**Background**

Organic vegetable growers hoe between crop rows by hand or with a tractor that is too wide and too heavy for small plots. They want a small electric field robot that weeds mechanically along the lane between two rows. The growers run it themselves and pay for its repairs.

**Goals**

- Hoe a band at least 440 mm wide and down to 50 mm deep, at 1.3 km/h or more.
- Work 8 hours on one charge at a mean draw of 320 W, from a 24 V supply that suits the growers' chargers.
- Carry a 60 kg tool, raised, up a 10 % slope with all wheels on the ground.
- Carry 90 kg of crates on its back.
- Survive hidden stones without bent tools.
- Stop after touching a person ahead or behind, before any hard part reaches them. The emergency stop must still work after one electrical fault.
- Let a grower change a wheel, a battery or a worn blade with hand tools.

**Constraints**

- 80 machines a year, at a build cost of no more than 10,000 euros each.
- At most 1.5 m long, 550 mm wide and 1 m high, for rows 650 mm apart.
- 150 kg in working order, without payload.
- At least 70 mm of clearance under the body, and 100 mm under raised tools.
- The growers' own tools clamp to a square bar of 30 × 30 mm.
- Dust, mud, rain and air of up to 30 °C; IP64.
- The maker is a farm-machinery firm with its own machine shop, fabrication and paint line. It buys castings, mouldings, forgings, springs, rubber parts and electronics from regional suppliers.

**Design reasoning**

**What the lane and the slope ask**

Two cases size the machine. The first is hoeing uphill. I let the hoes pull up to 320 N, take 0.15 for rolling on soil and assume 172 kg, which is what the pieces add up to. That gives 320 + 253 + 168 = 741 N on a 10 % slope. The second is the raised 60 kg tool, which hangs behind the rear axle and tries to lift the nose. For the structure I add 730 N on a blade from a stone, 860 N on the bumper (about half the weight, the most the tyres can push on soil) and 900 N on the lid.

**Four driven wheels, none steered**

Steered front wheels would be gentler on the soil. But a tyre of 310 × 108 mm turned 35° sweeps 310 sin 35° + 108 cos 35° = 266 mm. Two of them leave 18 mm for a chassis within 550 mm. Driving only two wheels also fails: half the weight at a grip of 0.5 pulls about 420 N. So all four wheels are driven and the robot skid-steers, with a 440 mm wheelbase and a 316 mm track.

Hoeing uphill takes 741 / 4 × 0.155 = 29 N m a wheel. Each bought gearmotor gives 30 N m rated and 70 N m peak through 120:1. At 25 rpm, 30 N m is 79 W from a 110 W motor, which asks for 72 % through the gears. That is high for a 30:1 worm and has to be confirmed with the supplier. One gearmotor type fits all four corners.

A skid turn loads the axle harder than the weight does. With the 60 kg tool up, a rear wheel bears about 1,020 N, 78 mm outside the chassis wall, and, at a grip of 0.6 on firm ground, up to 610 N sideways at the ground. The outer bearing then sees (1,020 × 68 + 610 × 155) / 35 = 4.7 kN, close to the 5 kN static rating of a 6004. I therefore put two bearings in a turned housing outside the drive plate, so that the gearbox carries no bending. The 6 % in hand rest on a guessed grip, so the outer one must become a larger 6204, in a housing changed to suit. The 20 mm C45 axle sees about 170 MPa of bending, both at the outer bearing and where the hub's keyway begins; fatigue at that notch has yet to be worked out.

**Keeping the nose down**

The tool's 60 kg lie 461 mm behind the rear axle, which makes 27.7 kg m. The robot holds about 38.0 kg m against it, of which some 20 come from about 31 kg of steel plates under the bumper. Without them the nose lifts. With them the front axle bears (38.0 − 27.7) / 0.44 = 23 kg on the level and about 8 kg on a firm 10 % slope.

Mass in the body helps little, so hull and lid are 3 mm 5052 aluminium. Steel of 2 mm weighs 15.7 kg/m² against 8.1, and is slightly less stiff in bending: E t³ is 1,680 against 1,890. Lithium iron phosphate batteries save mass as well. Two 100 Ah blocks give 25.6 V × 100 Ah = 2,560 Wh, or 320 W for 8 hours, at 26 kg. Lead-acid would need about 70 kg.

**A carriage instead of lifting arms**

A parallelogram with 200 mm arms, hung straight on the chassis, would carry the tool some 88 mm further back at mid-travel and cost 5.3 kg m. Of the 10.3 kg m in hand the slope already takes 6.9, so the nose would lift. A carriage on the flanges of a folded mast keeps the load at one distance through its 200 mm.

The actuator lifts 589 N of tool and about 216 N of frame. The overhang presses the acetal slides with roughly 0.9 kN at top and bottom, which adds some 360 N of friction. That makes 1,165 N against 1,500 N rated. The screw locks itself. The mast's upper bolts pull about 1.1 kN; an aluminium bar welded from wall to wall takes this into the hull's sides, not into its thin rear sheet.

**Hoes that give way**

Three 200 mm shares, 145 mm apart in two rows, cover 490 mm with overlap. A rigid frame would pass every stone into the mast. Instead the tool bar hangs on four 100 mm links, held forward by two springs. Each pulls 5 N/mm × 40.2 mm = 201 N at rest, so the bar yields at 2 × 201 × 0.79 ≈ 320 N. It can swing 69° and rise 64 mm. It comes home on two rubber buffers, which soften the blow. Shanks and stems are S355 and the shares 450 HB wear steel. The hoes clamp on the 30 × 30 bar by hand levers.

**Made without moulds**

A mould for a 700 mm hull would put hundreds of euros on each machine in the first year. At 80 a year the cost aim decides for laser-cut, folded and welded sheet. This asks for flat blanks, open bends and weld seams that can be reached. Hubs, axles and housings are turned, rim halves are spun, and tubes and bars are sawn. Clamped faces are masked from the powder coat. Gearmotors, actuator, tyres, batteries, computer, camera, lidar and safety parts are bought.

**A closed body that sheds its heat**

Most screws through the enclosure end in closed nuts or blind threads, those in the floor have bonded seals, covers sit on foam, and a membrane vent evens the pressure. Two fans move air inside, one of them between hull and chassis, so that the walls shed the heat. I estimate 65 °C at the electronics rack on a 30 °C day; the computer is rated for 70 °C. But the controller cuts the drives back from 65 °C there, or from 50 °C on its own board, where I expect 51 °C.

One trunk cable leaves the hull by a gland and climbs to a junction box on the mast. From there a loop follows the carriage through its stroke. A plug frees the tool frame.

**Stopping on touch**

A two-channel safety controller watches the stop button's two contacts and both contact edges. It opens two contactors in series and sets the wheel brakes. From full speed a stop takes up to 37 mm on damp soil by estimate. An edge 32 mm deep would lead the weights by only 10 mm, so both edges are 77 mm deep and lead every hard part of the robot by 55 mm. To soften the touch, the computer also keeps to 110 mm/s in reverse, and whenever the lidar sees something in the next 0.6 m. A stop then takes about 9 mm on damp soil.

**Building and mending it**

The drive modules go into the welded chassis first, then the rack, hull, nose, mast, carriage and tool frame. Wheels, guards, panel, batteries and lid follow. Two screws free a wheel guard with its arms, and then one M12 nut frees the wheel with its hub. Four lid screws and two wing nuts free the batteries, once their terminals are undone. Two bolts free a worn share with its stem. Two pins release the tool frame.

**Check against the brief**

- Band and speed: the band is met, with 490 mm. 1.46 km/h leaves 11 % for wheel slip, which has to be measured; more would call for faster gearing and, uphill, stronger motors.
- Depth: the shares reach about 70 mm; whether they hold 50 mm in firm soil without yielding is to be tested.
- Eight hours at 320 W and 24 V: just met on the rated energy of new batteries, with nothing in reserve; field draw to be tested. At 80 % of capacity they last 6.4 hours, so larger ones are needed. The buyer has to say whether the growers' chargers suit them.
- 60 kg raised on 10 %: met tail first on firm ground by calculation for a tool centred on the rear 30 × 30 bar, with (10.3 + 6.9) / 0.44 = 39 kg on the front axle. Nose first it bears about 8 kg at rest, but rolling at 0.05 and starting at 0.2 m/s² take 1.8 + 1.4 = 3.2 kg m of the 3.4 left, so that isn't shown. It tips at about 15 %, so a steep loading ramp is out. On soft soil it is met tail first only, by estimate. Nose first, at a rolling resistance of 0.15, the drive torque takes another 232 × 0.15 × 0.155 = 5.4 kg m, more than the 3.4 left, so the nose would lift. The rear drives would then need about 44 N m each, above rated and below peak. With a heavy tool raised, the controller therefore keeps the nose downhill and climbs slopes and ramps tail first. It takes every tool for a heavy one until the grower enters a light one on the keypad. Climbing tail first puts (10.3 + 6.9 + 5.4) / 0.44 = 51 kg on the front axle in that soil. It costs a turn at the foot and a slow climb. The camera looks ahead only, so whether the robot keeps to its lane backwards is to be tested.
- 90 kg of crates: to be tested; the lid is designed for 900 N, only 17 N above their weight, so jolts must still be calculated.
- Stones: to be tested.
- Stop on touch: missed from full speed in mud downhill and for a person beside or below an edge, and otherwise met by estimate, without relying on the software's speed limit, which isn't safety-rated; to be tested. A grip of 0.3 instead of 0.4, as in mud or downhill, adds 0.406² / 19.6 × (1 / 0.3 − 1 / 0.4) = 0.007 m to the 37 mm, which makes 44 mm of the 55 mm lead. The other 11 mm are there in case so deep a profile switches later than the 4 mm I reckon with. Mud on a 10 % downhill leaves a grip of about 0.2. That adds 0.406² / 19.6 × (1 / 0.2 − 1 / 0.4) = 0.021 m and makes 58 mm, 3 more than the lead, so there only the computer's 110 mm/s keeps hard parts off a person. The shares stand out 40 mm beside each edge, and the front edge hangs 278 mm up. A grower's raised tool may reach 110 mm behind the middle of the rear bar; a longer one would come too close to the edge's tip, so the manual rules it out. The front edge also hides the ground up to about 290 mm ahead of it from the camera; whether the robot still keeps to its lane is to be tested.
- Emergency stop after one fault: provided for by two channels; to be tested.
- Hand-tool repairs: met.
- Size: met, at 1,400 × 490 × 868 mm.
- Mass: missed, at about 172 kg against 150. The front weights are the price of the heavy tool. About 29 kg of them unbolt, which leaves 143 kg for work with the hoes alone. Hoeing uphill then takes 320 + 210 + 140 = 670 N of the 700 N that a grip of 0.5 gives, so it has to be tested without them; the buyer has to say whether ballast for a heavy tool may count as payload.
- Clearance: met, with 84 mm under the floor screws and 129 mm under the raised shares at the shank setting drawn.
- 30 × 30 bar: met.
- IP64 and 30 °C: to be tested, once better cooling lets the drives keep full power.
- Cost: not costed; the sum against 10,000 euros is due before release. Sheet work without moulds and one gearmotor type serve it.

Two further points stay open. Brakes and worms have no hand release, so a dead robot can't be pushed; the hubs need a way to uncouple. And turning on a hard floor with 60 kg raised is likely to need peak torque; the supplier has to say for how long the motors bear it.

**The weights and the edges**

The stop in mud downhill holds up the release: to keep the 11 mm in hand there, both edges must lead by 58 + 11 = 69 mm, 14 more than in the model that follows. That makes the robot 1,428 mm long, which is still allowed. Both must also be 490 mm wide, and each end needs a low edge too. The buyer's answer about the ballast holds up the release as well. If it doesn't count as payload, about 22 kg, and whatever larger batteries add, have to be saved without lifting the nose, and the model that follows has no way to do that yet.

design.py (build123d, millimetres) builds the pieces and their assembly, and ends with product, the parts list, where each made piece names the folder of its shop programs. Its other words: bodies: what moves as one, the first standing still; joins: how the copies of a body hold; joints: a tree, each at 0 in the pose drawn; holds_by: the pair that keeps a setting, or hand, or load; flexible: thin and springy; stops: copies that meet at the end of a range; loops: pins that close a linkage; couples: gears, screws, belts and cables; rolls: how it runs on the floor; springs: their two ends; cables: drawn only; order: each copy with the way it comes from, and how far; show: about six seconds of the product at work; set: formed after fitting; along: threaded on before the wire is fixed; digs: goes into the ground; in_place: wound, tied or threaded where it sits; carries: the load of its use; yearly: how many are made in a year; spec: the ratings, loads, sizes and flows of such a product; drives: what moves each axis; tools: tool points with their payload. Part 1 of 5:

FILE: design.py
"""Oz 440: a skid-steered weeding robot with four wheel drives and a lifting frame for three hoes.

x runs forward, y to the left, z up; the origin lies on the ground midway between the wheels.
"""
import math
from functools import cache

from build123d import *


CLEAR = {3: 3.4, 4: 4.5, 5: 5.5, 6: 6.6, 8: 9, 10: 11}  # clearance holes
SIDES = (-1, 1)  # right and left, or rear and front
CORNERS = [(end, side) for end in SIDES for side in SIDES]

# Wheels
WHEELBASE, TRACK, TYRE_R, TYRE_W = 440, 316, 155, 108
LUGS, LUG_ROOT_R, LUG_SHOULDER_R = 11, 112, 147  # lugs in each of the two rows
LUG_PLAN = [(32, -7), (1, 28), (-14, 57), (-34, 57), (-16, 20), (12, -8)]
CARCASS = [(72, 45, 10), (100, 55, 45), (138, 44, 28)]  # radius, half width, rounding
CROWN_R, AIR_ROOM = 146, [(53, 22), (61, 25, 6), (98, 47, 36), (134, 36, 22)]
RIM_T, RIM_BEND, RIM_SEAT_D, RIM_SEAT_W = 2, 5, 101.6, 33  # bead seat of a 4 inch rim
RIM_LIP, BEAD_D = (64, 37), 99.4  # the bead is stretched onto its seat
RIM_BOLTS, RIM_PCD, RIM_BORE = 8, 72, 42.2
VALVE_D, VALVE_HOLE, VALVE_Z, VALVE_ANGLE = 8, 8.5, 17, -67.5

# Axle, measured outward from the chassis wall
AXLE_D, AXLE_COLLAR_D, AXLE_TAIL_D = 20, 25, 18
SEAT_FIT, SLIP_FIT = 0.01, -0.03  # k5 under a bearing, f7 in a hub
BEARING_D, BEARING_W, BEARING_RING_D = 42, 12, 27  # 6004
BEARING_Z, END_FLOAT = (4, 39), 0.3  # the outer rings float between the gearbox's pilot and the housing's shoulder
AXLE_TAIL_Z, AXLE_THREAD_Z, AXLE_END_Z, AXLE_THREAD = -62, 88, 114, 12
RELIEF_D, RELIEF_W = 9.4, 3
KEY_W, KEY_L, KEY_SHAFT, KEY_HUB, KEY_Z = 6, 25, 3.5, 2.8, (-36, 74)  # DIN 6885
HOUSING_PILOT_D, HOUSING_FLANGE_D, HOUSING_FLANGE_Z, HOUSING_D, HOUSING_L = 52, 90, 13, 56, 60.5
HOUSING_LIP_D, HOUSING_PCD, HOUSING_PILOT_Z = 28, 72, 0.6  # the pilot ends short of the gearbox, so that the screws clamp the drive plate
SEAL_D, SEAL_W, SEAL_Z = 37, 7, 58.5
HUB_Z, HUB_L, HUB_BOSS_D, HUB_NECK_D, HUB_FLANGE_D, HUB_FLANGE_T = 61.5, 29.5, 42, 36, 86, 8
SEAL_SLEEVE_L, LEAD_IN = HUB_Z - BEARING_Z[1] - BEARING_W, 0.8

# Gearmotor, about the axle and its own middle plane
GEARBOX_W, GEARBOX_CASE_W, GEARBOX_R, GEARBOX_PILOT, OUTPUT_D = 72, 48, 45, 4, 30
SPUR_D, PINION_D, WORM_WHEEL_D, WORM_D, SPUR_W, SPUR_Z, LAY_ANGLE = 72, 18, 45, 15, 11, 14, 206
SPUR_RATIO, WORM_RATIO = SPUR_D / PINION_D, 30
LAY_AT = tuple((SPUR_D + PINION_D) / 2 * f(math.radians(LAY_ANGLE)) for f in (math.cos, math.sin))
MOTOR_X, MOTOR_FOOT = LAY_AT[0] - (WORM_WHEEL_D + WORM_D) / 2, 17
MOTOR_D, MOTOR_L, ROTOR_D, SHAFT_D = 66, 96, 42, 8
BRAKE_D, BRAKE_L, ENCODER_D, ENCODER_L = 56, 24, 38, 10

# Chassis
CHASSIS_L, CHASSIS_W, CHASSIS_T, GROUND_GAP, DECK_Z = 704, 160, 4, 88, 343
FLOOR_Z, WALL_TOP, WALL_Y, CHASSIS_END = GROUND_GAP + CHASSIS_T, DECK_Z - CHASSIS_T, CHASSIS_W / 2, CHASSIS_L / 2
DRIVE_PLATE = [(-133, -63, 4), (100, -63, 4), (100, 48, 6), (128, 76, 6), (128, 181, 4), (-133, 181, 4)]  # about the axle
DRIVE_WINDOW = [(-110, -50, 6), (12, -50, 6), (20, -44, 6), (68, -44, 8), (68, 70, 8), (92, 94, 8), (92, 150, 8), (-110, 150, 6)]
DRIVE_SCREWS = [(-122, -45), (-122, 60), (25, -53), (84, -45), (112, 85)]  # the one under the bearing housing holds the plate's lower edge on its sealant
BRACKET_SCREWS = [(-101, 161), (105, 161)]
BAY_L, BAY_Y, BAY_T, BAY_WINDOW, BAY_WINDOW_Z, BAY_ARCH_Z = 120, 125, 3, (88, 201), 219.5, 324
DECK_WINDOW, DECK_WINDOW_X, DECK_CABLE_D = (140, 90), 98, 56
HULL_SCREWS = [(x, side * 60) for x in (-329, 240) for side in SIDES]
CABLE_WAYS, GROMMET_HOLE, GROMMET = [(-280, -38), (295, 0)], 40, (32, 46, 3)  # bore, outside and lip
# A fan drives the hull's air down into the rear of the chassis and up again at its front, so that the hull's walls shed the drives' heat too
HULL_FAN_AT, AIR_RETURNS, AIR_RETURN = (-292, 38), [(304, side * 52) for side in SIDES], (64, 34, 8)
HATCH_T, HATCH_Z, HATCH_H, HATCH_RETURN, HATCH_PLAY = 1.5, 218, 236, 12, 0.5
HATCH_EMBOSS, HATCH_EMBOSS_R, HATCH_EMBOSS_H = (56, 190), 8, 3
HATCH_SCREWS = [(end * 48, side * 109) for end, side in CORNERS]
GASKET_T, GASKET_GAP = 3, 2  # foam, free and as squeezed
SPACER_RING, RING_HOLE = (5.3, 9), 8.6  # the screws clamp through rings that stick in the gasket

# Guard bars beside the tyres
GUARD_T, GUARD_Y, GUARD_SIZE, GUARD_Z, GUARD_SCREW_Z = 4, 222, (244, 43), 271.5, 273
BRACKET_W, BRACKET_T, BRACKET_BEND, BRACKET_TOP, BRACKET_ARM_Z, BRACKET_END_Z = 30, 6, 10, 331, 294, 256
BRACKET_HEEL_Z = 280  # the foot bears on the wall well below its screw

# Hull and lid, of aluminium
HULL_T, HULL_H, HULL_BEND, HULL_END_Y = 3, 217, 4, 100
HULL_PLAN = [(352, 122), (202, 200), (-208, 200), (-215, 165), (-357, 122)]  # the left side, from the front
HULL_FRONT, HULL_REAR, HULL_Y, HULL_TOP, HULL_FLOOR = HULL_PLAN[0][0], HULL_PLAN[-1][0], HULL_PLAN[1][1], DECK_Z + HULL_H, DECK_Z + HULL_T
OPENING = [(255, 148, 8), (197, 180, 8), (-187, 180, 8), (-187, 140, 18), (-210, 117, 14)]
STIFFENER_L, STIFFENER_SECTION, STIFFENER_AT = 280, (20, 8), (30, 183)
LID_GAP, LID_GASKET_T, LID_GASKET_W, LID_PLAY, LID_SKIRT = 6.2, 10, 10, 0.7, 15
LID_Z, LID_FOLD = HULL_TOP + LID_GAP, HULL_BEND + HULL_T
LID_NOSE_X, LID_LIP_H, LID_LIP_Y, LID_NOTCH = 387, 37, 106, (-233, 102)
LID_RAIL_H, LID_RAIL_SLANT = 24.5, 19
BROW_FOOT = (355, -24)
LID_SCREWS = [(x, side * y) for x, y in ((281, 61), (-238, 114)) for side in SIDES]
BOSS_D, BOSS_SHANK_D, BOSS_L, BOSS_TAP = 16, 12, 19, 13.5
VENT_AT, VENT_THREAD, VENT_L, VENT_HEAD = (55, 470), 12, 10, (16, 7)  # in the hull's front, sheltered by the nose; head across and high

# Control panel, about its middle
PANEL_X, PANEL_SIZE, PANEL_T, PANEL_OPENING = -293, (112, 194), 4, (88, 160)
PANEL_Z = HULL_TOP + GASKET_GAP
PANEL_SCREWS = [(end * 49, side * 90) for end, side in CORNERS]
STOP_AT, STOP_HOLE, STOP_HEAD_D, STOP_H = (13, 36), 22.3, 50, 46  # 22 mm hole of IEC 60947-5-1
SOCKET_AT, SOCKET_HOLE = (-27, 33), 20
SWITCH_AT, SWITCH_HOLE = (-25, 63), 19
KEYPAD_AT, KEYPAD_SIZE, KEYPAD_WINDOW, DISPLAY_SIZE, DISPLAY_X = (0, -36), (88, 88), (60, 72), (16, 64), 14

# Batteries and power parts
BATTERY_SIZE, BATTERY_X, SHOULDER_Y, SHOULDER_Z, TERMINAL_Y = (175, 315, 190), 89, 112, 170, 136  # case L4 of EN 50342-2
GRIP_WELL, GRIP_Y, GRIP_D = (104, 64, 40), 70, 14
TRAY_T, TRAY_SIZE, TRAY_H, PAD_T = 1.5, (360, 322), 25, 3
BATTERY_Z = HULL_FLOOR + TRAY_T + PAD_T
STRAP_T, STRAP_W, STRAP_H, STRAP_L, ROD_X, ROD_L = 3, 50, 14, 400, 190, 220
POWER_T, POWER_X, FOOT_X, POWER_W, SHELF_Z = 3, 232, 182, 232, 520
DRIVER_HOLE, ROD_NOTCH = 14, 22  # through the shelf, to the screws and the nut under it
CONTROL_SCREWS, POWER_SCREWS = ([(end * 199, side * 60) for side in SIDES] for end in SIDES)
TIE_RODS = [(end * ROD_X, 0) for end in SIDES]
DECK_NUTS = [*HULL_SCREWS, *CONTROL_SCREWS, *POWER_SCREWS, *TIE_RODS]
CONTACTORS_AT, CONTACTOR_SIZE, CONTACTOR_STUD = [(-14, 405), (46, 405)], (44, 64, 32), (13, 22, 10)  # stud: aside, above the base, length
RESISTOR_AT, RESISTOR_SIZE = (94, 405), (16, 28, 14)
FUSES_AT, FUSES_SIZE = (210, 65), (50, 70, 30)  # fuses and battery connector lie on the shelf, under the lid's opening
PLUG_AT, PLUG_SIZE, PLUG_PITCH, POLE_PITCH = (206, -44), (48, 37, 16), 19, 16
UNIT_EAR = 7  # from a unit's body to the screws in its ears

# Electronics rack in the bay between the wheels
RACK_T, RACK_BASE, RACK_H, BUFFER_D, BUFFER_H = 3, (84, 212), 173, 20, 20
RACK_Z = FLOOR_Z + BUFFER_H
BUFFERS = [(end * 28, side * 88) for end, side in CORNERS]
COMPUTER_SIZE, COMPUTER_Z, COMPUTER_PORT = (150, 100, 38), 168, 24  # sockets apart
COMPUTER_SCREWS = [(end * 60, side * 37.5) for end, side in CORNERS]
FAN_AT, FAN_W, FAN_T, FAN_BORE, FAN_HUB_D = (-70, 250), 60, 25, 57, 31
FAN_SCREWS = [(end * 25, side * 25) for end, side in CORNERS]
PROBE_AT, PROBE_T, PROBE_D, PROBE_L = (-10, 236), 0.8, 5, 26
BOARD_T, STANDOFF_L, STANDOFF_D, BOARD_HOLE = 1.6, 10, 4.2, 3.2
DRIVE_BOARD, DRIVE_BOARD_AT = (102, 80), [(-21, 160), (21, 245)]  # each is turned so that its sockets face the hatch of its side
DRIVE_BOARD_HOLES = [(u, side * 35.5) for u in (-46.5, 22) for side in SIDES]
RACK_STANDOFFS = [(y + side * u, z + v) for side, (y, z) in zip(SIDES, DRIVE_BOARD_AT) for u, v in DRIVE_BOARD_HOLES]
BOARD_X = STANDOFF_L - RACK_T / 2
DRIVE_SOCKETS = {"front": (40, 30), "supply": (34.6, 12.5), "control": (41.8, -8.5), "rear": (40, -30)}

# Control bracket behind the batteries; the board's sockets face the open battery bay, the safety controller's the panel
CONTROL_X, CONTROL_W, CONTROL_H, CONTROL_Z = -232, 232, 175, 470
CONTROL_WAYS = [(side * 45, 385) for side in SIDES]
CONTROL_BOARD, CONTROL_BOARD_HOLES = (220, 90), [(u, side * 40.5) for u in (-105, 0, 105) for side in SIDES]
CONTROL_STANDOFFS = [(u, CONTROL_Z + v) for u, v in CONTROL_BOARD_HOLES]
CONTROL_SOCKETS = {"trunk": (-82, 38), "safety": (-48, 36), "panel": (-24, 39), "supply": (85, 38), "rear right": (-88, -39), "front right": (-68, -39), "right drive": (-46, -39),
                   "computer": (-20, -39), "fan": (14, -39), "lidar": (26.5, -39), "left drive": (46, -39), "front left": (68, -39), "rear left": (88, -39)}
SAFETY_SIZE, SAFETY_PORT = (56, 130, 30), 20  # it lies on its side; sockets apart
SAFETY_PORTS = ["contactors", "board", "rear edge", "front edge", "stop button", "reset"]

# Nose, measured forward from the front plate's face; heights above the ground
NOSE_T, NOSE_DEPTH, NOSE_FOOT, NOSE_HEAD = 3, 18, (86, 92), (106, 534)
NOSE_X = HULL_FRONT + NOSE_DEPTH
NOSE_LOW_SCREWS = [(side * 68, z) for z in (115, 170, 225) for side in SIDES]  # the lowest two hold the lidar's guard as well
NOSE_TOP_SCREWS = [(side * 85, 500) for side in SIDES]
NOSE_SOCKETS, M12_HOLE, NOSE_WINDOW = [(-42, 320), (50, 320)], 16.2, (64, 42, 8)  # front edge and lidar, M12 of IEC 61076-2-101; the window's shift to the right
M12_FACE, M12_TAIL, M12_REACH, M12_TURN, M12_ARM = 4, 15, 8.5, 26, 29
CAMERA_GLAND, CAMERA_LEAD_D, GLAND_THREAD, GLAND_BORE = (0, 474), 4.5, 25, 20  # the slit insert goes in once the plug has passed
NOSE_GROMMET_HOLE, NOSE_GROMMET = 26, (GLAND_BORE, 29, 2)
BUMPER_T, BUMPER_Z, BUMPER_SLOPE, BUMPER_L, BUMPER_FLANGE = 4, 358, 24, 109, 32
BUMPER_PLAN = [(0, 85), (22, 85, 20), (70, 150, 40), (76, 205, 24), (BUMPER_L, 205)]
BUMPER_DRAINS, DRAIN_D = [(9, 0), (97, 0)], 4
RATING_X, RATING_SIZE, RATING_T, RIVET_D, RIVET_HOLE = 52, (68, 90), 1, 3, 3.1
RATING_RIVETS = [(end * 28, side * 39) for end, side in CORNERS]
EDGE_L, EDGE_H, EDGE_RAIL_T, EDGE_DEPTH, EDGE_SCREWS, EDGE_LEAD_Y, EDGE_LEAD_D, EDGE_CABLE_D = 410, 32, 8, 77, (-185, -110, 110, 185), -150, 16, 5
EDGE_WALL, EDGE_GRIP_L = 2.5, 18  # the edge switches after 4 and is flat after 64; it leads weights and hood by 55
HOOD_T, HOOD_Y, HOOD_BACK, HOOD_TOP, HOOD_KNEE, HOOD_TIP = 2, 100, 3, 519, 41, (128, 467)
HOOD_CHEEK = [(69, 387, 26), (20, 421, 6), (HOOD_BACK, 421)]
HOOD_SCREWS, HOOD_TRIM_Z = [(23, side * 66) for side in SIDES], 435
CHEEK_SCREW, HOOD_TAB = (26, 430), (36, 421, 440)  # the tab behind it: reach, lower and upper edge
HOOD_BRACKET = (34, 152, 24)  # reach, width and height
CAMERA_TILT, CAMERA_KNEE, CAMERA_FOOT, CAMERA_ARM, CAMERA_SEAT = 41, 440, 408, 56, 34
CAMERA_SIZE, CAMERA_BASE, CAMERA_SCREW_Y = (150, 32, 28), 120, 36
CAMERA_FOOT_SCREWS = [(side * CAMERA_SCREW_Y, 417) for side in SIDES]
LIDAR_W, LIDAR_Z, LIDAR_BODY_H, LIDAR_HEAD_D, LIDAR_HEAD_H = 50, 130, 35, 45, 35  # hung head down
LIDAR_SCREWS, LIDAR_LEAD, LIDAR_PLUG_L = [(side * 18, LIDAR_Z + 18) for side in SIDES], (6, -18), 28
SKID_T, SKID_L, SKID_Y, SKID_LIP, SKID_RISE, SKID_DRAIN = 5, 54, 30, 20, 35, 12  # the lip ends 23 ahead of the optic and under its scan
SKID_WING, SKID_TOP = (77, 124), 168

# Front weights: the full set, which keeps the front wheels down on the rated 10 % slope with the rated 60 kg raised
WEIGHT_T, CARRIER_T, INNER_WEIGHTS, OUTER_WEIGHTS = 15, 15, 2, 3  # on each side of the carrier
END_WEIGHT_T, TYRE_ROOM = 20, 15  # the end weights stand off the front plate, clear of the tyres
WEIGHT_REACH, WEIGHT_Z, WEIGHT_CHAMFER, WEIGHT_HOLE = HOOD_TIP[0], (125, 305), 20, 12  # the contact edge leads weights and hood alike
WEIGHT_STEP = (98, 272)  # behind and under the bumper's flange
WEIGHT_RODS, WEIGHT_ROD_L, PACK_Y = [(40, 270), (90, 200)], 240, CARRIER_T / 2 + (INNER_WEIGHTS + OUTER_WEIGHTS) * WEIGHT_T + END_WEIGHT_T
LIDAR_BAY, LEAD_CHANNEL, PLUG_ROOM, HEAD_RELIEF = (SKID_T + LIDAR_W + 5, LIDAR_Z + LIDAR_BODY_H + 10), 10, (18, 205, 225), 20

# Mast, about the foot of its web
MAST_X, MAST_Z, MAST_H, MAST_T, MAST_Y, MAST_DEPTH, MAST_FLANGE_Y = -382, 170, 405, 4, 105, 48, 131
MAST_BOLT_Y, MAST_BOLT_Z = 55, (298, 509)
NUT_BAR, NUT_BAR_TAP, MAST_SLEEVE_D, MAST_SLEEVE_HOLE = (136, 25, 20), 14.5, 13.8, 14
UPPER_BAR_T, HORN_L, HORN_Y = 20, 50, (105, 127)  # the horns' inner edge, at the bar and at their tips
UPPER_BAR_DEPTH, UPPER_BAR_TAP, TONGUE_L, TONGUE_PLAY = 22, 16.5, 136, 0.2  # from the face of its tongue, which lies flush in the hull's rear
UPPER_TUBE, LOWER_TUBE = (MAST_X - HULL_REAR, 200, 2.5), (MAST_X + CHASSIS_END, 160, 3)  # reach, length and wall
TRUNK_GLAND, TRUNK_D, TRUNK_WAY = (-66, 440), 8, 40
POST_Y, POST_DEPTH, POST_FOOT = 30, 46, 330
ACTUATOR_X, ACTUATOR_Z, POST_HOLES = -38, 550, (-40, -20, 0, 20)
HEAD_T, HEAD_Z, HEAD_L, HEAD_Y, HEAD_H, HEAD_X = 2, 611, 112, 47, 52, -59
HEAD_BOX, HEAD_BOX_LID, HEAD_LEAD = (102, 84, 60), 12, (4, -12)
HEAD_SCREWS = [(end * 42, side * 35) for end, side in CORNERS]
BEACON_REACH, BEACON_Z, BEACON_D, BEACON_BASE_H, BEACON_LENS_H, BEACON_SCREW_Y = 45, 29, 82, 28, 30, 28
EAR_L, EAR_H, SHELF_L = 73, 24, 80
JUNCTION_AT, JUNCTION_SIZE, JUNCTION_X, JUNCTION_PLATE_T = (-69, 441), (56, 52, 35), -30, 3
JUNCTION_SCREWS = [(-19, -18), (19, 18)]

# Lift actuator, about its upper pin
STROKE, CLOSED_L, EYE_W, PIN_HOLE = 200, 330, 22, 10.2
ACTUATOR_CASE = [(22, -15, 3), (-56, -15, 4), (-70, -48, 3), (-86, -50, 3), (-82, -138, 6), (22, -138, 3)]
ACTUATOR_W, ACTUATOR_TUBE, ACTUATOR_TUBE_END, ACTUATOR_ROD_D, ACTUATOR_BORE = 43, (30, 32), -295, 20, 24
ACTUATOR_SEAM, CASE_SCREW, ACTUATOR_NUT = -58, (-62, -82), (-65, -90)
ACTUATOR_SPACER_L = POST_Y - MAST_T - EYE_W / 2 - 0.2

# Carriage, about the middle of its plate's front face
CARRIAGE_X, CARRIAGE_Z, CARRIAGE_SIZE, CARRIAGE_T = -437, 463, (300, 222), 5
SLIDE_W, SLIDE_T, GROOVE_W, GROOVE_DEPTH = 37, 10, 4.8, 19
SLIDE_BOLT_Y, SLIDE_BOLT_Z = 141, (-97, 0, 97)
LUG_T, LUG_H, HITCH_EAR_Y, HITCH_EAR_H = 6, 36, 98.5, 40  # the tool frame enters with 1.5 a side
HITCH_D, HITCH_HOLE, HITCH_L, HITCH_CHAMFER, CLIP_Y, CLIP_HOLE = 14, 14.5, 236, 3, 108, 3.6
HITCH_SLOT = 3  # the frame's lower holes are so much longer, for the welding's scatter

# Tool frame, about the upper front pivot
FRAME_X, FRAME_Z, FRAME_T, FRAME_Y = -549, 424, 5, 92
HITCHES = [(85, 128), (85, -46)]
FRAME_KNEE, FRAME_TAIL, FRAME_UNDER = (52, 144), (-156, 29), -22
FRAME_SIDE = [(101, 144, 8), (*FRAME_KNEE, 10), (*FRAME_TAIL, 6), (FRAME_TAIL[0], FRAME_UNDER, 12), (38, FRAME_UNDER, 5), (66, -66, 6), (101, -66, 8), (101, -28, 6), (78, -14, 6), (78, 98, 6), (101, 110, 6)]
FRAME_WINDOW = [(47, 27, 4), (47, 109, 4), (-84, 36, 3), (-84, 27, 3)]
FRAME_SLOPE = math.degrees(math.atan2(FRAME_KNEE[1] - FRAME_TAIL[1], FRAME_KNEE[0] - FRAME_TAIL[0]))
CROSS_W, CROSS_BARS = 40, [(30, 117, FRAME_SLOPE), (56, 21, 0)]
ANGLE_AT, ANGLE_SECTION = (-108, 24), (40, 25, 4)
YOKE_T, YOKE_X, YOKE_Z, YOKE_BOLT = 4, -217, (6, 36), (-145, 20)
RAIL_SECTION, RAIL_TOP, REAR_EDGE_Z = (25, 35, BUMPER_T), 65, 47
LINK_L, LINK_SPAN, LINK_W, LINK_T = 100, 130, 28, 6
PIVOTS = [(-k * LINK_SPAN, -j * LINK_L) for k in (0, 1) for j in (0, 1)]
BUSH_BORE, BUSH_D, BUSH_FLANGE_D, BUSH_FLANGE_T, SLEEVE_D, SLEEVE_L = 14, 16, 22, 1, 13.92, 8
LINK_PLAY, SLEEVE_EDGE = (SLEEVE_L - BUSH_FLANGE_T - LINK_T) / 2, 0.2
LINK_Y = FRAME_Y + FRAME_T + LINK_PLAY + BUSH_FLANGE_T
SHIM_T = 1  # spring rods and yoke go loosely between the welded sides, and are packed to suit
INNER_Y = FRAME_Y - SHIM_T
SPRING_ROD_D, SPRING_ROD_CHAMFER, SPRING_ROD_TAP, SPRING_ROD_DRILL, SPRING_GROOVE = 16, 0.5, 20, 25, (12, 5)
SPRING_Y, SPRING_D, SPRING_WIRE, SPRING_COILS, SPRING_FREE = 48, 34, 4.2, 24, 140  # 5 N/mm: the hoes give at 320 N, and are 36 higher at 660 N, less than the tyres' pull
SPRING_HOOK = (SPRING_GROOVE[0] + SPRING_WIRE) / 2  # from the middle of a rod to the wire behind it
HOOK_L, HOOK_WRAP = (SPRING_FREE - (SPRING_COILS + 1) * SPRING_WIRE) / 2, 165
SPRING_L = math.hypot(LINK_SPAN, LINK_L) + 2 * SPRING_HOOK
TUBE, TUBE_WALL, TUBE_R, TUBE_L, TUBE_Z = 30, 3, 4, 346, -136  # the 30 x 30 tool tube
TUBE_X, BACK_TUBE = ((LINK_W + TUBE) / 2, -132), (-174, -103)
LOWER_FRONT, LOWER_REAR, LOWER_TOP, LOWER_UNDER = 72, -192, -86, -140
SWING = round(math.degrees(math.acos(1 - (FRAME_UNDER - LOWER_TOP) / LINK_L)), 1)  # the tool bar rises until its sides meet the frame's
# The tool bar comes home on two rubber buffers, level with the lower pivots. With no drag at all a 50 degree trip brings 38 J, which squeezes them 16 at 3.2 kN each
STOP_BUFFER, STOP_BUFFER_AT, STOP_STUD, STOP_SQUEEZE = (30, 40), (72, -LINK_L), 20, 1  # the springs squeeze them 1 at rest
BRIDGE_X, BRIDGE_T, BRIDGE_Z, BRIDGE_ROOT, SEAT_T = 63, 10, (-5, -50), (36, -60), 8  # the beam's edges; a leg's inner edge at the beam, and the end of its weld
TIES, TIE_SECTION, STRUT_W = (98, 160), (4.8, 1.3), 28.8  # cable ties, down the frame's strut from its knee

# Hoes, about the middle of their tool tube
HOES = [(TUBE_X[1], -145), (TUBE_X[0], 0), (TUBE_X[1], 145)]
CLAMP_T, CLAMP_W, CLAMP_GAP, CLAMP_REAR, CLAMP_FRONT, CLAMP_BLOCK_L = 5, 45, 31, -52, 59, 25
THRUST_T, THRUST_W, THRUST_TAB, THRUST_SLOT = 8, 40, 10, (-26, -13)
CHEEK_SIZE, CHEEK_X, LEVER_STUD, LEVER_L = (38, 52), -38, 32, 63
SHANK_W, SHANK_T, SHANK_TOP, SHANK_END, NOTCH_D, NOTCH_PITCH, NOTCHES = 35, 10, 62, -100, 4, 9, 15
SHANK_X, SHANK_BOLTS, SHANK_EYE = (TUBE + SHANK_W) / 2, (-59, -85), 49
STEM_T, STEM_TOP, SHARE_Z, SHARE_PITCH = 8, -44, -150, 8
SHARE_T, SHARE_BEVEL, SHARE_LAND = 4, 22, 0.5
SHARE_PLAN = [(38, 0), (-32, 100), (-62, 100, 3), (-20, 22, 10)]  # nose first; 200 wide

# Standard fasteners: head across, head high
SOCKET_HEADS = {4: (7, 4), 5: (8.5, 5), 6: (10, 6), 8: (13, 8)}
BUTTON_HEADS = {3: (5.6, 2.4), 4: (7.6, 2.2), 5: (9.5, 2.75), 6: (10.5, 3.3)}
SUNK_HEAD = 9  # M4
HEX_HEADS = {6: (10, 4), 8: (13, 5.3), 10: (16, 6.4)}
LOCK_NUTS = {6: (10, 5.2, 7), 8: (13, 6.8, 9.2), 10: (16, 8.4, 11.4), 12: (18, 10.8, 14.4)}
WASHERS = {6: (6.4, 12, 1.6), 8: (8.4, 16, 1.6), 10: (10.5, 20, 2)}
CLINCH_NUT = (5.4, 7.9, 2)  # M4: hole, body and height
BLIND_HOLE, BLIND_SHANK = {4: 5.4, 5: 6.35, 6: 8.75}, 1.4
BLIND_NUTS = {4: (8, 2, 5.2, 11.2, 7.1), 5: (8.8, 2, 6, 11.2, 7.1), 6: (11.1, 4, 7.8, 12.7, 7.8)}  # flange across and high, barrel, length, thread
PITCH = {4: 0.7, 5: 0.8, 6: 1, 8: 1.25, 10: 1.5, 12: 1.75}
LID_WASHER, WHEEL_WASHER, BONDED_SEAL = (6.4, 18, 1.6), (13, 30, 6), (6.7, 11, 1)
POST_BOLT_L, ROD_BOLT_L, BOLT_THREAD_L = 80, 50, 26
SHIMS = {8: (8, 14, SHIM_T), 10: (10, 16, SHIM_T)}  # DIN 988
CLIP_WIRE, CLIP_L = 3.2, 60

X, Y, Z = Vector(1, 0, 0), Vector(0, 1, 0), Vector(0, 0, 1)
STANDING = (Align.CENTER, Align.CENTER, Align.MIN)


# ---------------------------------------------------------------- sketch and sheet-metal features

def outline(*corners):
    """A face through corners (u, v) or (u, v, radius)."""
    with BuildSketch() as face:
        Polygon(*[corner[:2] for corner in corners], align=None)
        for u, v, radius in (corner for corner in corners if len(corner) > 2 and corner[2]):
            fillet(face.vertices().sort_by_distance((u, v, 0))[0], radius)
    return face.sketch


def mirrored_v(half):
    """The corners of an outline that is symmetric about its first axis."""
    return [*half, *[(u, -v, *rest) for u, v, *rest in reversed(half) if v]]


def mirrored_u(half):
    """The corners of an outline that is symmetric about its second axis."""
    return [*half, *[(-u, v, *rest) for u, v, *rest in reversed(half) if u]]


def inset(path, depth):
    """An open path moved to its left."""
    normals = [Z.cross(Vector(b[:2]) - Vector(a[:2])).normalized() for a, b in zip(path, path[1:])]
    pairs = zip([normals[0], *normals], [*normals, normals[-1]])
    return [tuple(Vector(point[:2]) + (m + n) * (depth / (1 + m.dot(n))))[:2] for point, (m, n) in zip(path, pairs)]


def turns_left(path):
    return [(Vector(b) - Vector(a)).cross(Vector(c) - Vector(b)).Z > 0 for a, b, c in zip(path, path[1:], path[2:])]


def folded(path, thickness, radius=None):
    """The section of a folded sheet that lies to the left of a path; the inside radius is one thickness unless given."""
    radius, turns = radius or thickness, turns_left(path)
    near = [0, *[radius + thickness * left for left in turns], 0]
    far = [0, *[radius + thickness * (not left) for left in turns], 0]
    return outline(*[(*p, r) for p, r in zip(path, near)], *reversed([(*p, r) for p, r in zip(inset(path, thickness), far)]))


def bend(base, start, end, angle, thickness, radius=None):
    """Bends the sheet on plane base along an edge, up or down, to the left of that edge. Gives the flange's plane: x along the edge, y outward."""
    a, b, up, radius = base.from_local_coords(start), base.from_local_coords(end), base.z_dir, radius or thickness
    centre = a + up * (radius + thickness if angle > 0 else -radius)
    revolve(Face(Wire.make_polygon([a, b, b + up * thickness, a + up * thickness])), Axis(centre, (b - a) * math.copysign(1, angle)), abs(angle))
    turn = Axis((0, 0, 0), b - a)
    return Plane(centre + (a - centre).rotate(turn, angle), x_dir=b - a, z_dir=up.rotate(turn, angle))


def flange(base, start, end, angle, thickness, length, corner=2, radius=None):
    """A bend with a plain flange of that flat length."""
    width = math.dist(start, end)
    plane = bend(base, start, end, angle, thickness, radius)
    extrude(plane * outline((0, 0), (width, 0), (width, length, corner), (0, length, corner)), thickness, dir=plane.z_dir)


def holes(diameter, *places):
    """Round holes in the current sketch."""
    with Locations(*places):
        Circle(diameter / 2, mode=Mode.SUBTRACT)


def bore(plane, diameter, depth, *places):
    """Holes from a plane, along its normal."""
    with Locations(plane), Locations(*places or [(0, 0)]):
        Cylinder(diameter / 2, depth, align=STANDING, mode=Mode.SUBTRACT)


def tap_drill(size, depth):
    """Diameter and depth of the drilled hole under a blind thread."""
    return round(size - PITCH[size] + 0.01, 1), depth + 2 * PITCH[size]


def blind_thread(plane, size, depth, *places):
    bore(plane, size, depth, *places)
    bore(plane, *tap_drill(size, depth), *places)


def rod(plane, diameter, start, end, *places):
    """Round stock along a plane's normal."""
    with Locations(plane.offset(start)), Locations(*places or [(0, 0)]):
        Cylinder(diameter / 2, end - start, align=STANDING)


def block(plane, width, height, radius, start, end, place=(0, 0), mode=Mode.ADD):
    """A rounded rectangle drawn out along a plane's normal."""
    corners = [(place[0] + u * width / 2, place[1] + v * height / 2, radius) for u, v in ((-1, -1), (1, -1), (1, 1), (-1, 1))]
    extrude(plane.offset(start) * outline(*corners), end - start, dir=plane.z_dir, mode=mode)


def turned(*profile):
    """Revolves a profile of (radius, z) corners about z."""
    revolve(Plane.XZ * outline(*profile), Axis.Z)


def ring(pitch_circle, count, start=0):
    return [tuple(Vector(pitch_circle / 2, 0).rotate(Axis.Z, start + k * 360 / count))[:2] for k in range(count)]


def box_section(size, wall, radius):
    with BuildSketch() as section:
        RectangleRounded(size, size, radius)
        RectangleRounded(size - 2 * wall, size - 2 * wall, radius - wall, mode=Mode.SUBTRACT)
    return section.sketch


def angle_section(width, height, wall):
    return outline((0, 0), (width, 0), (width, wall), (wall, wall), (wall, height), (0, height))


# ---------------------------------------------------------------- chassis

def about_axle(end, points):
    """Points of a drive plate, as they lie on the chassis side."""
    return [(end * (WHEELBASE / 2 + u), TYRE_R + v, *rest) for u, v, *rest in points]


def make_chassis_pan():
    """The floor, with an ear under each side of the bay and both ends folded up."""
    with BuildPart() as pan:
        section = folded([(-CHASSIS_END, WALL_TOP), (-CHASSIS_END, GROUND_GAP), (CHASSIS_END, GROUND_GAP), (CHASSIS_END, WALL_TOP)], CHASSIS_T)
        extrude(Plane.XZ * section, WALL_Y, both=True)
        block(Plane.XY, BAY_L, 2 * BAY_Y, 2 * BAY_T, GROUND_GAP, FLOOR_Z)
        bore(Plane.XY, CLEAR[6], FLOOR_Z, *BUFFERS)
        bore(Plane.YZ.offset(-CHASSIS_END), CLEAR[8], CHASSIS_T, *[(side * MAST_BOLT_Y, MAST_BOLT_Z[0]) for side in SIDES])
        bore(Plane.YZ, BLIND_HOLE[6], CHASSIS_END, *NOSE_LOW_SCREWS)
        bore(Plane.YZ, M12_HOLE, CHASSIS_END, *NOSE_SOCKETS)
    return pan.part


def make_chassis_side():
    reach, arch = CHASSIS_END - CHASSIS_T, BAY_L / 2 - BAY_T
    with BuildPart() as side:
        with BuildSketch():
            add(outline(*mirrored_u([(arch, BAY_ARCH_Z, 6), (arch, FLOOR_Z), (reach, FLOOR_Z, CHASSIS_T), (reach, WALL_TOP)])))
            for end in SIDES:
                add(outline(*about_axle(end, DRIVE_WINDOW)), mode=Mode.SUBTRACT)
                holes(BLIND_HOLE[6], *about_axle(end, DRIVE_SCREWS + BRACKET_SCREWS))
        extrude(amount=CHASSIS_T / 2, both=True)
    return side.part


def air_ways(screw_hole):
    """The openings that deck and hull floor share: under the fan, and the two returns."""
    with Locations(HULL_FAN_AT):
        holes(FAN_BORE, (0, 0))
        holes(screw_hole, *FAN_SCREWS)
    with Locations(*AIR_RETURNS):
        RectangleRounded(*AIR_RETURN, mode=Mode.SUBTRACT)


def make_chassis_deck():
    with BuildPart() as deck:
        with BuildSketch():
            Rectangle(CHASSIS_L, CHASSIS_W)
            RectangleRounded(BAY_L, 2 * BAY_Y, 2 * BAY_T)
            with GridLocations(2 * DECK_WINDOW_X, 0, 2, 1):
                RectangleRounded(*DECK_WINDOW, 12, mode=Mode.SUBTRACT)
            holes(DECK_CABLE_D, *CABLE_WAYS)
            holes(BLIND_HOLE[6], *DECK_NUTS)
            air_ways(CLINCH_NUT[0])
        extrude(amount=CHASSIS_T)
    return deck.part


def make_bay_frame():
    """A channel that widens the chassis between the wheels, with the window for the rack."""
    half, face = BAY_L / 2, Plane.XZ.offset(-BAY_Y)
    with BuildPart() as frame:
        section = folded([(half, WALL_Y), (half, BAY_Y), (-half, BAY_Y), (-half, WALL_Y)], BAY_T)
        extrude(Plane.XY.offset(FLOOR_Z) * section, WALL_TOP - FLOOR_Z, dir=Z)
        block(face, *BAY_WINDOW, 3, 0, BAY_T, (0, BAY_WINDOW_Z), Mode.SUBTRACT)
        bore(face, BLIND_HOLE[5], BAY_T, *[(u, HATCH_Z + v) for u, v in HATCH_SCREWS])
    return frame.part


def make_nut_bar():
    """Welded all round behind the chassis' end, where the mast is bolted on; its blind threads let no water in."""
    with BuildPart() as bar:
        Box(*NUT_BAR, align=STANDING)
        blind_thread(Plane.XY, 8, NUT_BAR_TAP, *[(side * MAST_BOLT_Y, 0) for side in SIDES])
    return bar.part


def make_hatch(embossed=True):
    """A cover with a raised panel and two edges folded round the bay frame."""
    half = BAY_L / 2 + HATCH_PLAY - HATCH_T
    with BuildPart() as hatch:
        with BuildSketch():
            Rectangle(2 * half, HATCH_H)
            holes(CLEAR[5], *HATCH_SCREWS)
        extrude(amount=HATCH_T)
        for lift, mode in ((HATCH_T, Mode.ADD), (0, Mode.SUBTRACT)) if embossed else ():
            with BuildSketch(Plane.XY.offset(lift)):
                RectangleRounded(*[size + 2 * HATCH_EMBOSS_H for size in HATCH_EMBOSS], HATCH_EMBOSS_R + HATCH_EMBOSS_H)
            extrude(amount=HATCH_EMBOSS_H, taper=45, mode=mode)
        for side in SIDES:
            flange(Plane.XY, (side * half, side * HATCH_H / 2), (side * half, -side * HATCH_H / 2), -90, HATCH_T, HATCH_RETURN - 2 * HATCH_T, 0)
    return hatch.part


def make_hatch_gasket():
    with BuildPart() as gasket:
        with BuildSketch():
            RectangleRounded(BAY_L - 4 * BAY_T, HATCH_H - 2, 3)
            with Locations((0, BAY_WINDOW_Z - HATCH_Z)):
                RectangleRounded(*BAY_WINDOW, 3, mode=Mode.SUBTRACT)
            holes(RING_HOLE, *HATCH_SCREWS)
        extrude(amount=GASKET_T)
    return gasket.part


def make_guard_foot():
    with BuildPart() as foot:
        with BuildSketch():
            add(outline(*mirrored_u([(BRACKET_W / 2, BRACKET_HEEL_Z, 3), (BRACKET_W / 2, BRACKET_TOP, 3)])))
            holes(CLEAR[6], (0, TYRE_R + BRACKET_SCREWS[0][1]))
        extrude(amount=BRACKET_T)
    return foot.part


def make_guard_bracket():
    """An arm that is welded to its foot."""
    with BuildPart() as bracket:
        root = WALL_Y + CHASSIS_T + BRACKET_T
        section = folded([(root, BRACKET_ARM_Z), (GUARD_Y - BRACKET_T, BRACKET_ARM_Z), (GUARD_Y - BRACKET_T, BRACKET_END_Z)], BRACKET_T, BRACKET_BEND)
        extrude(Plane.YZ * section, BRACKET_W / 2, both=True)
        bore(Plane.XZ.offset(-GUARD_Y), 6, BRACKET_T, (0, GUARD_SCREW_Z))
    return bracket.part


def make_guard_bar():
    with BuildPart() as bar:
        with BuildSketch():
            RectangleRounded(*GUARD_SIZE, 5)
            holes(CLEAR[6], *[(end * (BRACKET_SCREWS[1][0] - BRACKET_SCREWS[0][0]) / 2, GUARD_SCREW_Z - GUARD_Z) for end in SIDES])
        extrude(amount=GUARD_T)
    return bar.part


# ---------------------------------------------------------------- wheel drive

def make_drive_plate():
    """Carries gearmotor and bearing housing, and shuts the window that the gearmotor goes in by."""
    with BuildPart() as plate:
        with BuildSketch():
            add(outline(*DRIVE_PLATE))
            holes(HOUSING_PILOT_D + 0.4, (0, 0))
            holes(CLEAR[8], *ring(HOUSING_PCD, 4, 45))
            holes(CLEAR[6], *DRIVE_SCREWS, *BRACKET_SCREWS)
        extrude(amount=CHASSIS_T / 2, both=True)
    return plate.part


def housing_profiles():
    """Outside and bore of the bearing housing, each from the pilot outward."""
    c, pilot, rim, body, seat = LEAD_IN, HOUSING_PILOT_D / 2, HOUSING_FLANGE_D / 2, HOUSING_D / 2, BEARING_Z[1] + BEARING_W + END_FLOAT
    outside = [(pilot - c, HOUSING_PILOT_Z), (pilot, HOUSING_PILOT_Z + c), (pilot, CHASSIS_T), (rim - c, CHASSIS_T), (rim, CHASSIS_T + c), (rim, HOUSING_FLANGE_Z - c), (rim - c, HOUSING_FLANGE_Z),
               (body, HOUSING_FLANGE_Z), (body, HOUSING_L - 2 * c), (body - 2 * c, HOUSING_L)]
    inside = [(BEARING_D / 2 + c, HOUSING_PILOT_Z), (BEARING_D / 2, HOUSING_PILOT_Z + c), (BEARING_D / 2, seat), (SEAL_D / 2 + c / 2, seat), (SEAL_D / 2, seat + c / 2), (SEAL_D / 2, SEAL_Z),
              (HOUSING_LIP_D / 2, SEAL_Z), (HOUSING_LIP_D / 2, HOUSING_L)]
    return outside, inside


def make_bearing_housing():
    outside, inside = housing_profiles()
    with BuildPart() as housing:
        turned(*outside, *reversed(inside))
        bore(Plane.XY, CLEAR[8], HOUSING_FLANGE_Z, *ring(HOUSING_PCD, 4, 45))
    return housing.part


def axle_profile():
    c, tail, seat, slip, collar = LEAD_IN, (AXLE_TAIL_D + SLIP_FIT) / 2, (AXLE_D + SEAT_FIT) / 2, (AXLE_D + SLIP_FIT) / 2, AXLE_COLLAR_D / 2
    (inner, outer), thread = BEARING_Z, AXLE_THREAD / 2
    return [(tail - c, AXLE_TAIL_Z), (tail, AXLE_TAIL_Z + c), (tail, inner - 2 * c), (seat, inner), (seat, inner + BEARING_W),
            (collar, inner + BEARING_W), (collar, outer), (seat, outer), (seat, outer + BEARING_W), (slip, outer + BEARING_W),
            (slip, AXLE_THREAD_Z - c), (slip - c, AXLE_THREAD_Z), (RELIEF_D / 2, AXLE_THREAD_Z), (RELIEF_D / 2, AXLE_THREAD_Z + RELIEF_W),
            (thread, AXLE_THREAD_Z + RELIEF_W), (thread, AXLE_END_Z - 1.2), (thread - 1.2, AXLE_END_Z)]


def key_seats():
    """The floor of each keyway: in the gearbox, and in the hub."""
    return [Plane((0, d / 2 - KEY_SHAFT, z), x_dir=Z, z_dir=Y) for d, z in zip((AXLE_TAIL_D, AXLE_D), KEY_Z)]


def make_axle():
    with BuildPart() as axle:
        turned((0, AXLE_TAIL_Z), *axle_profile(), (0, AXLE_END_Z))
        with BuildSketch(*key_seats()):
            SlotOverall(KEY_L, KEY_W)
        extrude(amount=KEY_W, mode=Mode.SUBTRACT)
    return axle.part


def hub_profile():
    c, neck, rim, boss = LEAD_IN, HUB_NECK_D / 2, HUB_FLANGE_D / 2, HUB_BOSS_D / 2
    face = TRACK / 2 - WALL_Y - RIM_T - HUB_Z
    back = face - HUB_FLANGE_T
    return [(neck - c, 0), (neck, c), (neck, back), (rim - c, back), (rim, back + c), (rim, face - c), (rim - c, face), (boss, face), (boss, HUB_L - c), (boss - c, HUB_L)]


def make_hub():
    c, r = LEAD_IN, AXLE_D / 2
    with BuildPart() as hub:
        turned(*hub_profile(), (r + c, HUB_L), (r, HUB_L - c), (r, c), (r + c, 0))
        Box(r + KEY_HUB, KEY_W, HUB_L, align=(Align.MIN, Align.CENTER, Align.MIN), mode=Mode.SUBTRACT)
        bore(Plane.XY, 6, HUB_L, *ring(RIM_PCD, RIM_BOLTS))
    return hub.part


def sleeve(bore_d, outside_d, length, edge=0.3):
    r, big = bore_d / 2, outside_d / 2
    with BuildPart() as bush:
        turned((r, 0), (big - edge, 0), (big, edge), (big, length - edge), (big - edge, length), (r, length))
    return bush.part

def make_seal_sleeve():
    """The seal's running face; it also passes the wheel nut's clamp to the outer bearing."""
    return sleeve(AXLE_D, AXLE_COLLAR_D, SEAL_SLEEVE_L, LEAD_IN)


def rim_path():
    return [(RIM_BORE / 2, 0), (RIM_SEAT_D / 2, 0), (RIM_SEAT_D / 2, RIM_SEAT_W), RIM_LIP]


def valve_seat():
    """Where the valve passes the rim's well, its normal pointing to the axle."""
    out = X.rotate(Axis.Z, VALVE_ANGLE)
    return Plane(out * (RIM_SEAT_D / 2) + Z * VALVE_Z, x_dir=Z, z_dir=-out)


def make_rim_half():
    with BuildPart() as rim:
        revolve(Plane.XZ * folded(rim_path(), RIM_T, RIM_BEND), Axis.Z)
        bore(Plane.XY, CLEAR[6], RIM_T, *ring(RIM_PCD, RIM_BOLTS))
        bore(valve_seat().offset(-RIM_T), VALVE_HOLE, 3 * RIM_T)
    return rim.part


# ---------------------------------------------------------------- hull and lid

def hull_path():
    return [(HULL_FRONT, HULL_END_Y), *HULL_PLAN, (HULL_REAR, HULL_END_Y)]


def hull_inside():
    """The plan of the hull inside its walls."""
    corners = zip(inset(hull_path(), HULL_T)[1:-1], turns_left(hull_path()))
    return outline(*mirrored_v([(*point, HULL_BEND + HULL_T * (not left)) for point, left in corners]))


def make_hull_side():
    with BuildPart() as side:
        extrude(folded(hull_path(), HULL_T, HULL_BEND), HULL_H / 2, both=True)
    return side.part


def make_hull_floor():
    with BuildPart() as floor:
        with BuildSketch():
            add(hull_inside())
            holes(CLEAR[6], *DECK_NUTS)
            holes(GROMMET_HOLE, *CABLE_WAYS)
            air_ways(CLEAR[4])
        extrude(amount=HULL_T)
    return floor.part


def hull_end(*hole_sets, slot_z=None):
    with BuildPart() as wall:
        with BuildSketch():
            Rectangle(2 * HULL_END_Y, HULL_H, align=(Align.CENTER, Align.MIN))
            for diameter, places in hole_sets:
                holes(diameter, *[(y, z - DECK_Z) for y, z in places])
            if slot_z:
                with Locations((0, slot_z - DECK_Z)):
                    Rectangle(TONGUE_L + 2 * TONGUE_PLAY, UPPER_BAR_T + 2 * TONGUE_PLAY, mode=Mode.SUBTRACT)
        extrude(amount=HULL_T)
    return wall.part


def make_hull_front():
    return hull_end((BLIND_HOLE[6], NOSE_TOP_SCREWS), (GLAND_THREAD + 0.3, [CAMERA_GLAND]), (VENT_THREAD + 0.3, [VENT_AT]))


def make_hull_rear():
    return hull_end((GLAND_THREAD + 0.3, [TRUNK_GLAND]), slot_z=MAST_BOLT_Z[1])


def make_upper_nut_bar():
    """Reaches from wall to wall and is welded all round; its horns take the pull of the mast's top along the hull's sides, so that the rear sheet bears none.
    Its tongue is seal-welded into that sheet, and gives the mast's bolts their length of thread."""
    back, (root_y, tip_y) = HULL_REAR + HULL_T, HORN_Y
    with BuildPart() as bar:
        with BuildSketch():
            add(hull_inside())
            with Locations((back, 0)):
                Rectangle(HORN_L, 2 * HULL_Y, align=(Align.MIN, Align.CENTER), mode=Mode.INTERSECT)
            add(outline(*mirrored_v([(back + HORN_L, tip_y), (HULL_REAR + UPPER_BAR_DEPTH, root_y, 15)])), mode=Mode.SUBTRACT)
            with Locations((HULL_REAR, 0)):
                Rectangle(UPPER_BAR_DEPTH, TONGUE_L, align=(Align.MIN, Align.CENTER))
        extrude(amount=UPPER_BAR_T / 2, both=True)
        blind_thread(Plane.YZ.offset(HULL_REAR), 8, UPPER_BAR_TAP, *[(side * MAST_BOLT_Y, 0) for side in SIDES])
    return bar.part


def make_hull_rim():
    """The deck under the lid, with the battery opening and the panel's."""
    with BuildPart() as rim:
        with BuildSketch():
            add(hull_inside())
            add(outline(*mirrored_v(OPENING)), mode=Mode.SUBTRACT)
            holes(BOSS_SHANK_D + 0.3, *LID_SCREWS)
            with Locations((PANEL_X, 0)):
                RectangleRounded(*PANEL_OPENING, 12, mode=Mode.SUBTRACT)
                holes(BLIND_HOLE[4], *PANEL_SCREWS)
        extrude(amount=HULL_T)
    return rim.part


def make_floor_stiffener():
    with BuildPart() as bar:
        Box(STIFFENER_L, *STIFFENER_SECTION)
    return bar.part


def make_lid_boss():
    """A blind weld nut whose head sets the squeeze of the lid's gasket."""
    with BuildPart() as boss:
        rod(Plane.XY, BOSS_D, 0, LID_GAP)
        rod(Plane.XY, BOSS_SHANK_D, LID_GAP - BOSS_L, 0)
        blind_thread(Plane((0, 0, LID_GAP), z_dir=-Z), 6, BOSS_TAP)
    return boss.part


def make_battery_tray():
    (length, width), base = TRAY_SIZE, Plane.XY
    with BuildPart() as tray:
        Box(length - 2 * TRAY_T, width - 2 * TRAY_T, TRAY_T, align=STANDING)
        corners = [(u * (length / 2 - TRAY_T), v * (width / 2 - TRAY_T)) for u, v in ((-1, -1), (-1, 1), (1, 1), (1, -1))]
        for a, b in zip(corners, corners[1:] + corners[:1]):
            short = (Vector(b) - Vector(a)).normalized() * 2 * TRAY_T
            flange(base, tuple(Vector(a) + short), tuple(Vector(b) - short), 90, TRAY_T, TRAY_H - 2 * TRAY_T, 4)
    return tray.part


def make_battery_pad():
    with BuildPart() as pad:
        with BuildSketch():
            RectangleRounded(2 * BATTERY_X + BATTERY_SIZE[0] - 4, BATTERY_SIZE[1] - 4, 8)
        extrude(amount=PAD_T)
    return pad.part


def make_battery_strap():
    """A channel across both batteries; two wing nuts draw it down."""
    with BuildPart() as strap:
        section = folded(mirrored_u([(-STRAP_W / 2, STRAP_H), (-STRAP_W / 2, 0)]), STRAP_T)
        extrude(Plane.YZ * section, STRAP_L / 2, both=True)
        bore(Plane.XY, CLEAR[6], STRAP_T, *TIE_RODS)
    return strap.part


def make_lid_gasket():
    """Extra-soft closed-cell foam (10 kPa at 25 %), squeezed 38 % at the screws and 26 % where the lid bows most.
    It is drawn at its free thickness, with half of the squeeze in the rim and half in the lid."""
    with BuildPart() as gasket:
        with BuildSketch():
            add(outline(*mirrored_v(OPENING)))
            offset(amount=2 + LID_GASKET_W)
            with BuildSketch(mode=Mode.SUBTRACT):
                add(outline(*mirrored_v(OPENING)))
                offset(amount=2)
        extrude(amount=LID_GASKET_T)
    return gasket.part


def lid_plan():
    """The hull's corners, moved in to where the lid's skirts begin to bend."""
    return inset(hull_path(), HULL_BEND - LID_PLAY)[1:-1]


def make_lid():
    """A flat top with skirts folded down over the tapers, a lip folded up at the nose and a notch round the panel."""
    nose, shoulder, step, waist, tail = lid_plan()
    lip_x, rail_y, skirt = LID_NOSE_X - LID_FOLD, HULL_Y + LID_PLAY, LID_SKIRT - LID_FOLD
    with BuildPart() as lid:
        with BuildSketch():
            add(outline(*mirrored_v([(lip_x, nose[1]), nose, shoulder, (shoulder[0] - 1, rail_y), (step[0], rail_y), waist, tail, (tail[0], LID_NOTCH[1], 3), (*LID_NOTCH, 8)])))
            holes(CLEAR[6], *LID_SCREWS)
        extrude(amount=HULL_T)
        for a, b in ((shoulder, nose), (tail, waist)):
            short = (Vector(b) - Vector(a)).normalized() * 2 * HULL_T
            (ax, ay, _), (bx, by, _) = Vector(a) + short, Vector(b) - short
            flange(Plane.XY, (ax, ay), (bx, by), -90, HULL_T, skirt, radius=HULL_BEND)
            flange(Plane.XY, (bx, -by), (ax, -ay), -90, HULL_T, skirt, radius=HULL_BEND)
        lip, top = bend(Plane.XY, (lip_x, nose[1]), (lip_x, -nose[1]), 90, HULL_T, HULL_BEND), LID_LIP_H - LID_FOLD
        with BuildSketch(lip), Locations((nose[1], 0)):
            add(outline(*mirrored_u([(nose[1], 0), (nose[1], 8, 4), (LID_LIP_Y, top, 6)])))
        extrude(amount=HULL_T)
    return lid.part


def make_lid_rail():
    """Keeps a crate on the lid, and is the lid's skirt along the side."""
    front, rear, low = HULL_PLAN[1][0] - 1, HULL_PLAN[2][0], HULL_T - LID_SKIRT
    with BuildPart() as rail:
        with BuildSketch():
            add(outline((rear, low, 2), (front, low, 2), (front, HULL_T, 3), (front - LID_RAIL_SLANT, LID_RAIL_H, 6), (rear + LID_RAIL_SLANT, LID_RAIL_H, 6), (rear, HULL_T, 3)))
        extrude(amount=HULL_T / 2, both=True)
    return rail.part


def brow_slope():
    """Length and angle of the brow, from its foot to the underside of the lid."""
    run, rise = LID_NOSE_X - LID_FOLD - BROW_FOOT[0], -BROW_FOOT[1]
    return math.hypot(run, rise), math.degrees(math.atan2(rise, run))


def make_lid_brow():
    """Closes the underside of the lid's nose, where a hand lifts it."""
    with BuildPart() as brow:
        Box(brow_slope()[0], 2 * lid_plan()[0][1], HULL_T, align=(Align.MIN, Align.CENTER, Align.MAX))
    return brow.part


def make_brow_cheek():
    with BuildPart() as cheek:
        with BuildSketch():
            add(outline((*BROW_FOOT, 0.5), (LID_NOSE_X - LID_FOLD, 0, 0.5), (BROW_FOOT[0], 0)))
        extrude(amount=HULL_T / 2, both=True)
    return cheek.part


def make_panel():
    with BuildPart() as panel:
        with BuildSketch():
            RectangleRounded(*PANEL_SIZE, 8)
            holes(CLEAR[4], *PANEL_SCREWS)
            holes(STOP_HOLE, STOP_AT)
            holes(SOCKET_HOLE + 0.3, SOCKET_AT)
            holes(SWITCH_HOLE + 0.3, SWITCH_AT)
            with Locations(KEYPAD_AT):
                RectangleRounded(*KEYPAD_WINDOW, 3, mode=Mode.SUBTRACT)
        extrude(amount=PANEL_T)
    return panel.part


def make_panel_gasket():
    with BuildPart() as gasket:
        with BuildSketch():
            RectangleRounded(PANEL_SIZE[0] + 6, PANEL_SIZE[1] + 6, 10)
            RectangleRounded(*PANEL_OPENING, 12, mode=Mode.SUBTRACT)
            holes(RING_HOLE, *PANEL_SCREWS)
        extrude(amount=GASKET_T)
    return gasket.part


def ear_screws(place, size):
    """The two screws of a unit that has an ear above and below."""
    return [(place[0], place[1] + end * (size[1] / 2 + UNIT_EAR)) for end in SIDES]


def power_screws():
    units = [*[(place, CONTACTOR_SIZE) for place in CONTACTORS_AT], (RESISTOR_AT, RESISTOR_SIZE)]
    return [screw for place, size in units for screw in ear_screws(place, size)]


def safety_screws():
    return [(v, CONTROL_Z + u) for u, v in ear_screws((0, 0), SAFETY_SIZE)]


def plug_screws():
    return [(PLUG_AT[0] + end * PLUG_PITCH / 2, PLUG_AT[1]) for end in SIDES]


def make_power_bracket():
    """A channel with the contactors on its web; its top flange is a shelf for what the user has to reach."""
    shelf = Plane.XY.offset(SHELF_Z - POWER_T)
    with BuildPart() as bracket:
        section = folded([(FOOT_X, HULL_FLOOR), (POWER_X, HULL_FLOOR), (POWER_X, SHELF_Z), (FOOT_X, SHELF_Z)], POWER_T, 4)
        extrude(Plane.XZ * section, POWER_W / 2, both=True)
        bore(Plane.XY.offset(HULL_FLOOR), CLEAR[6], POWER_T, *POWER_SCREWS, TIE_RODS[1])
        bore(Plane.YZ, CLINCH_NUT[0], POWER_X, *power_screws())
        bore(shelf, CLINCH_NUT[0], POWER_T, *ear_screws(FUSES_AT, FUSES_SIZE), *plug_screws())
        bore(shelf, DRIVER_HOLE, POWER_T, *POWER_SCREWS)
        block(shelf, 2 * (ROD_X - FOOT_X) + ROD_NOTCH, ROD_NOTCH, 6, 0, POWER_T, (FOOT_X, 0), Mode.SUBTRACT)
    return bracket.part


def make_control_bracket():
    with BuildPart() as bracket:
        section = folded([(CONTROL_X, HULL_FLOOR + CONTROL_H), (CONTROL_X, HULL_FLOOR), (-FOOT_X, HULL_FLOOR)], HULL_T, HULL_BEND)
        extrude(Plane.XZ * section, CONTROL_W / 2, both=True)
        bore(Plane.XY.offset(HULL_FLOOR), CLEAR[6], HULL_T, *CONTROL_SCREWS, TIE_RODS[0])
        for diameter, places in ((GROMMET_HOLE, CONTROL_WAYS), (STANDOFF_D, CONTROL_STANDOFFS), (CLINCH_NUT[0], safety_screws())):
            bore(Plane.YZ.offset(CONTROL_X), diameter, HULL_T, *places)
    return bracket.part


# ---------------------------------------------------------------- electronics rack

def make_rack_base():
    with BuildPart() as base:
        with BuildSketch():
            RectangleRounded(*RACK_BASE, 6)
            holes(CLEAR[6], *BUFFERS)
        extrude(amount=RACK_T)
    return base.part
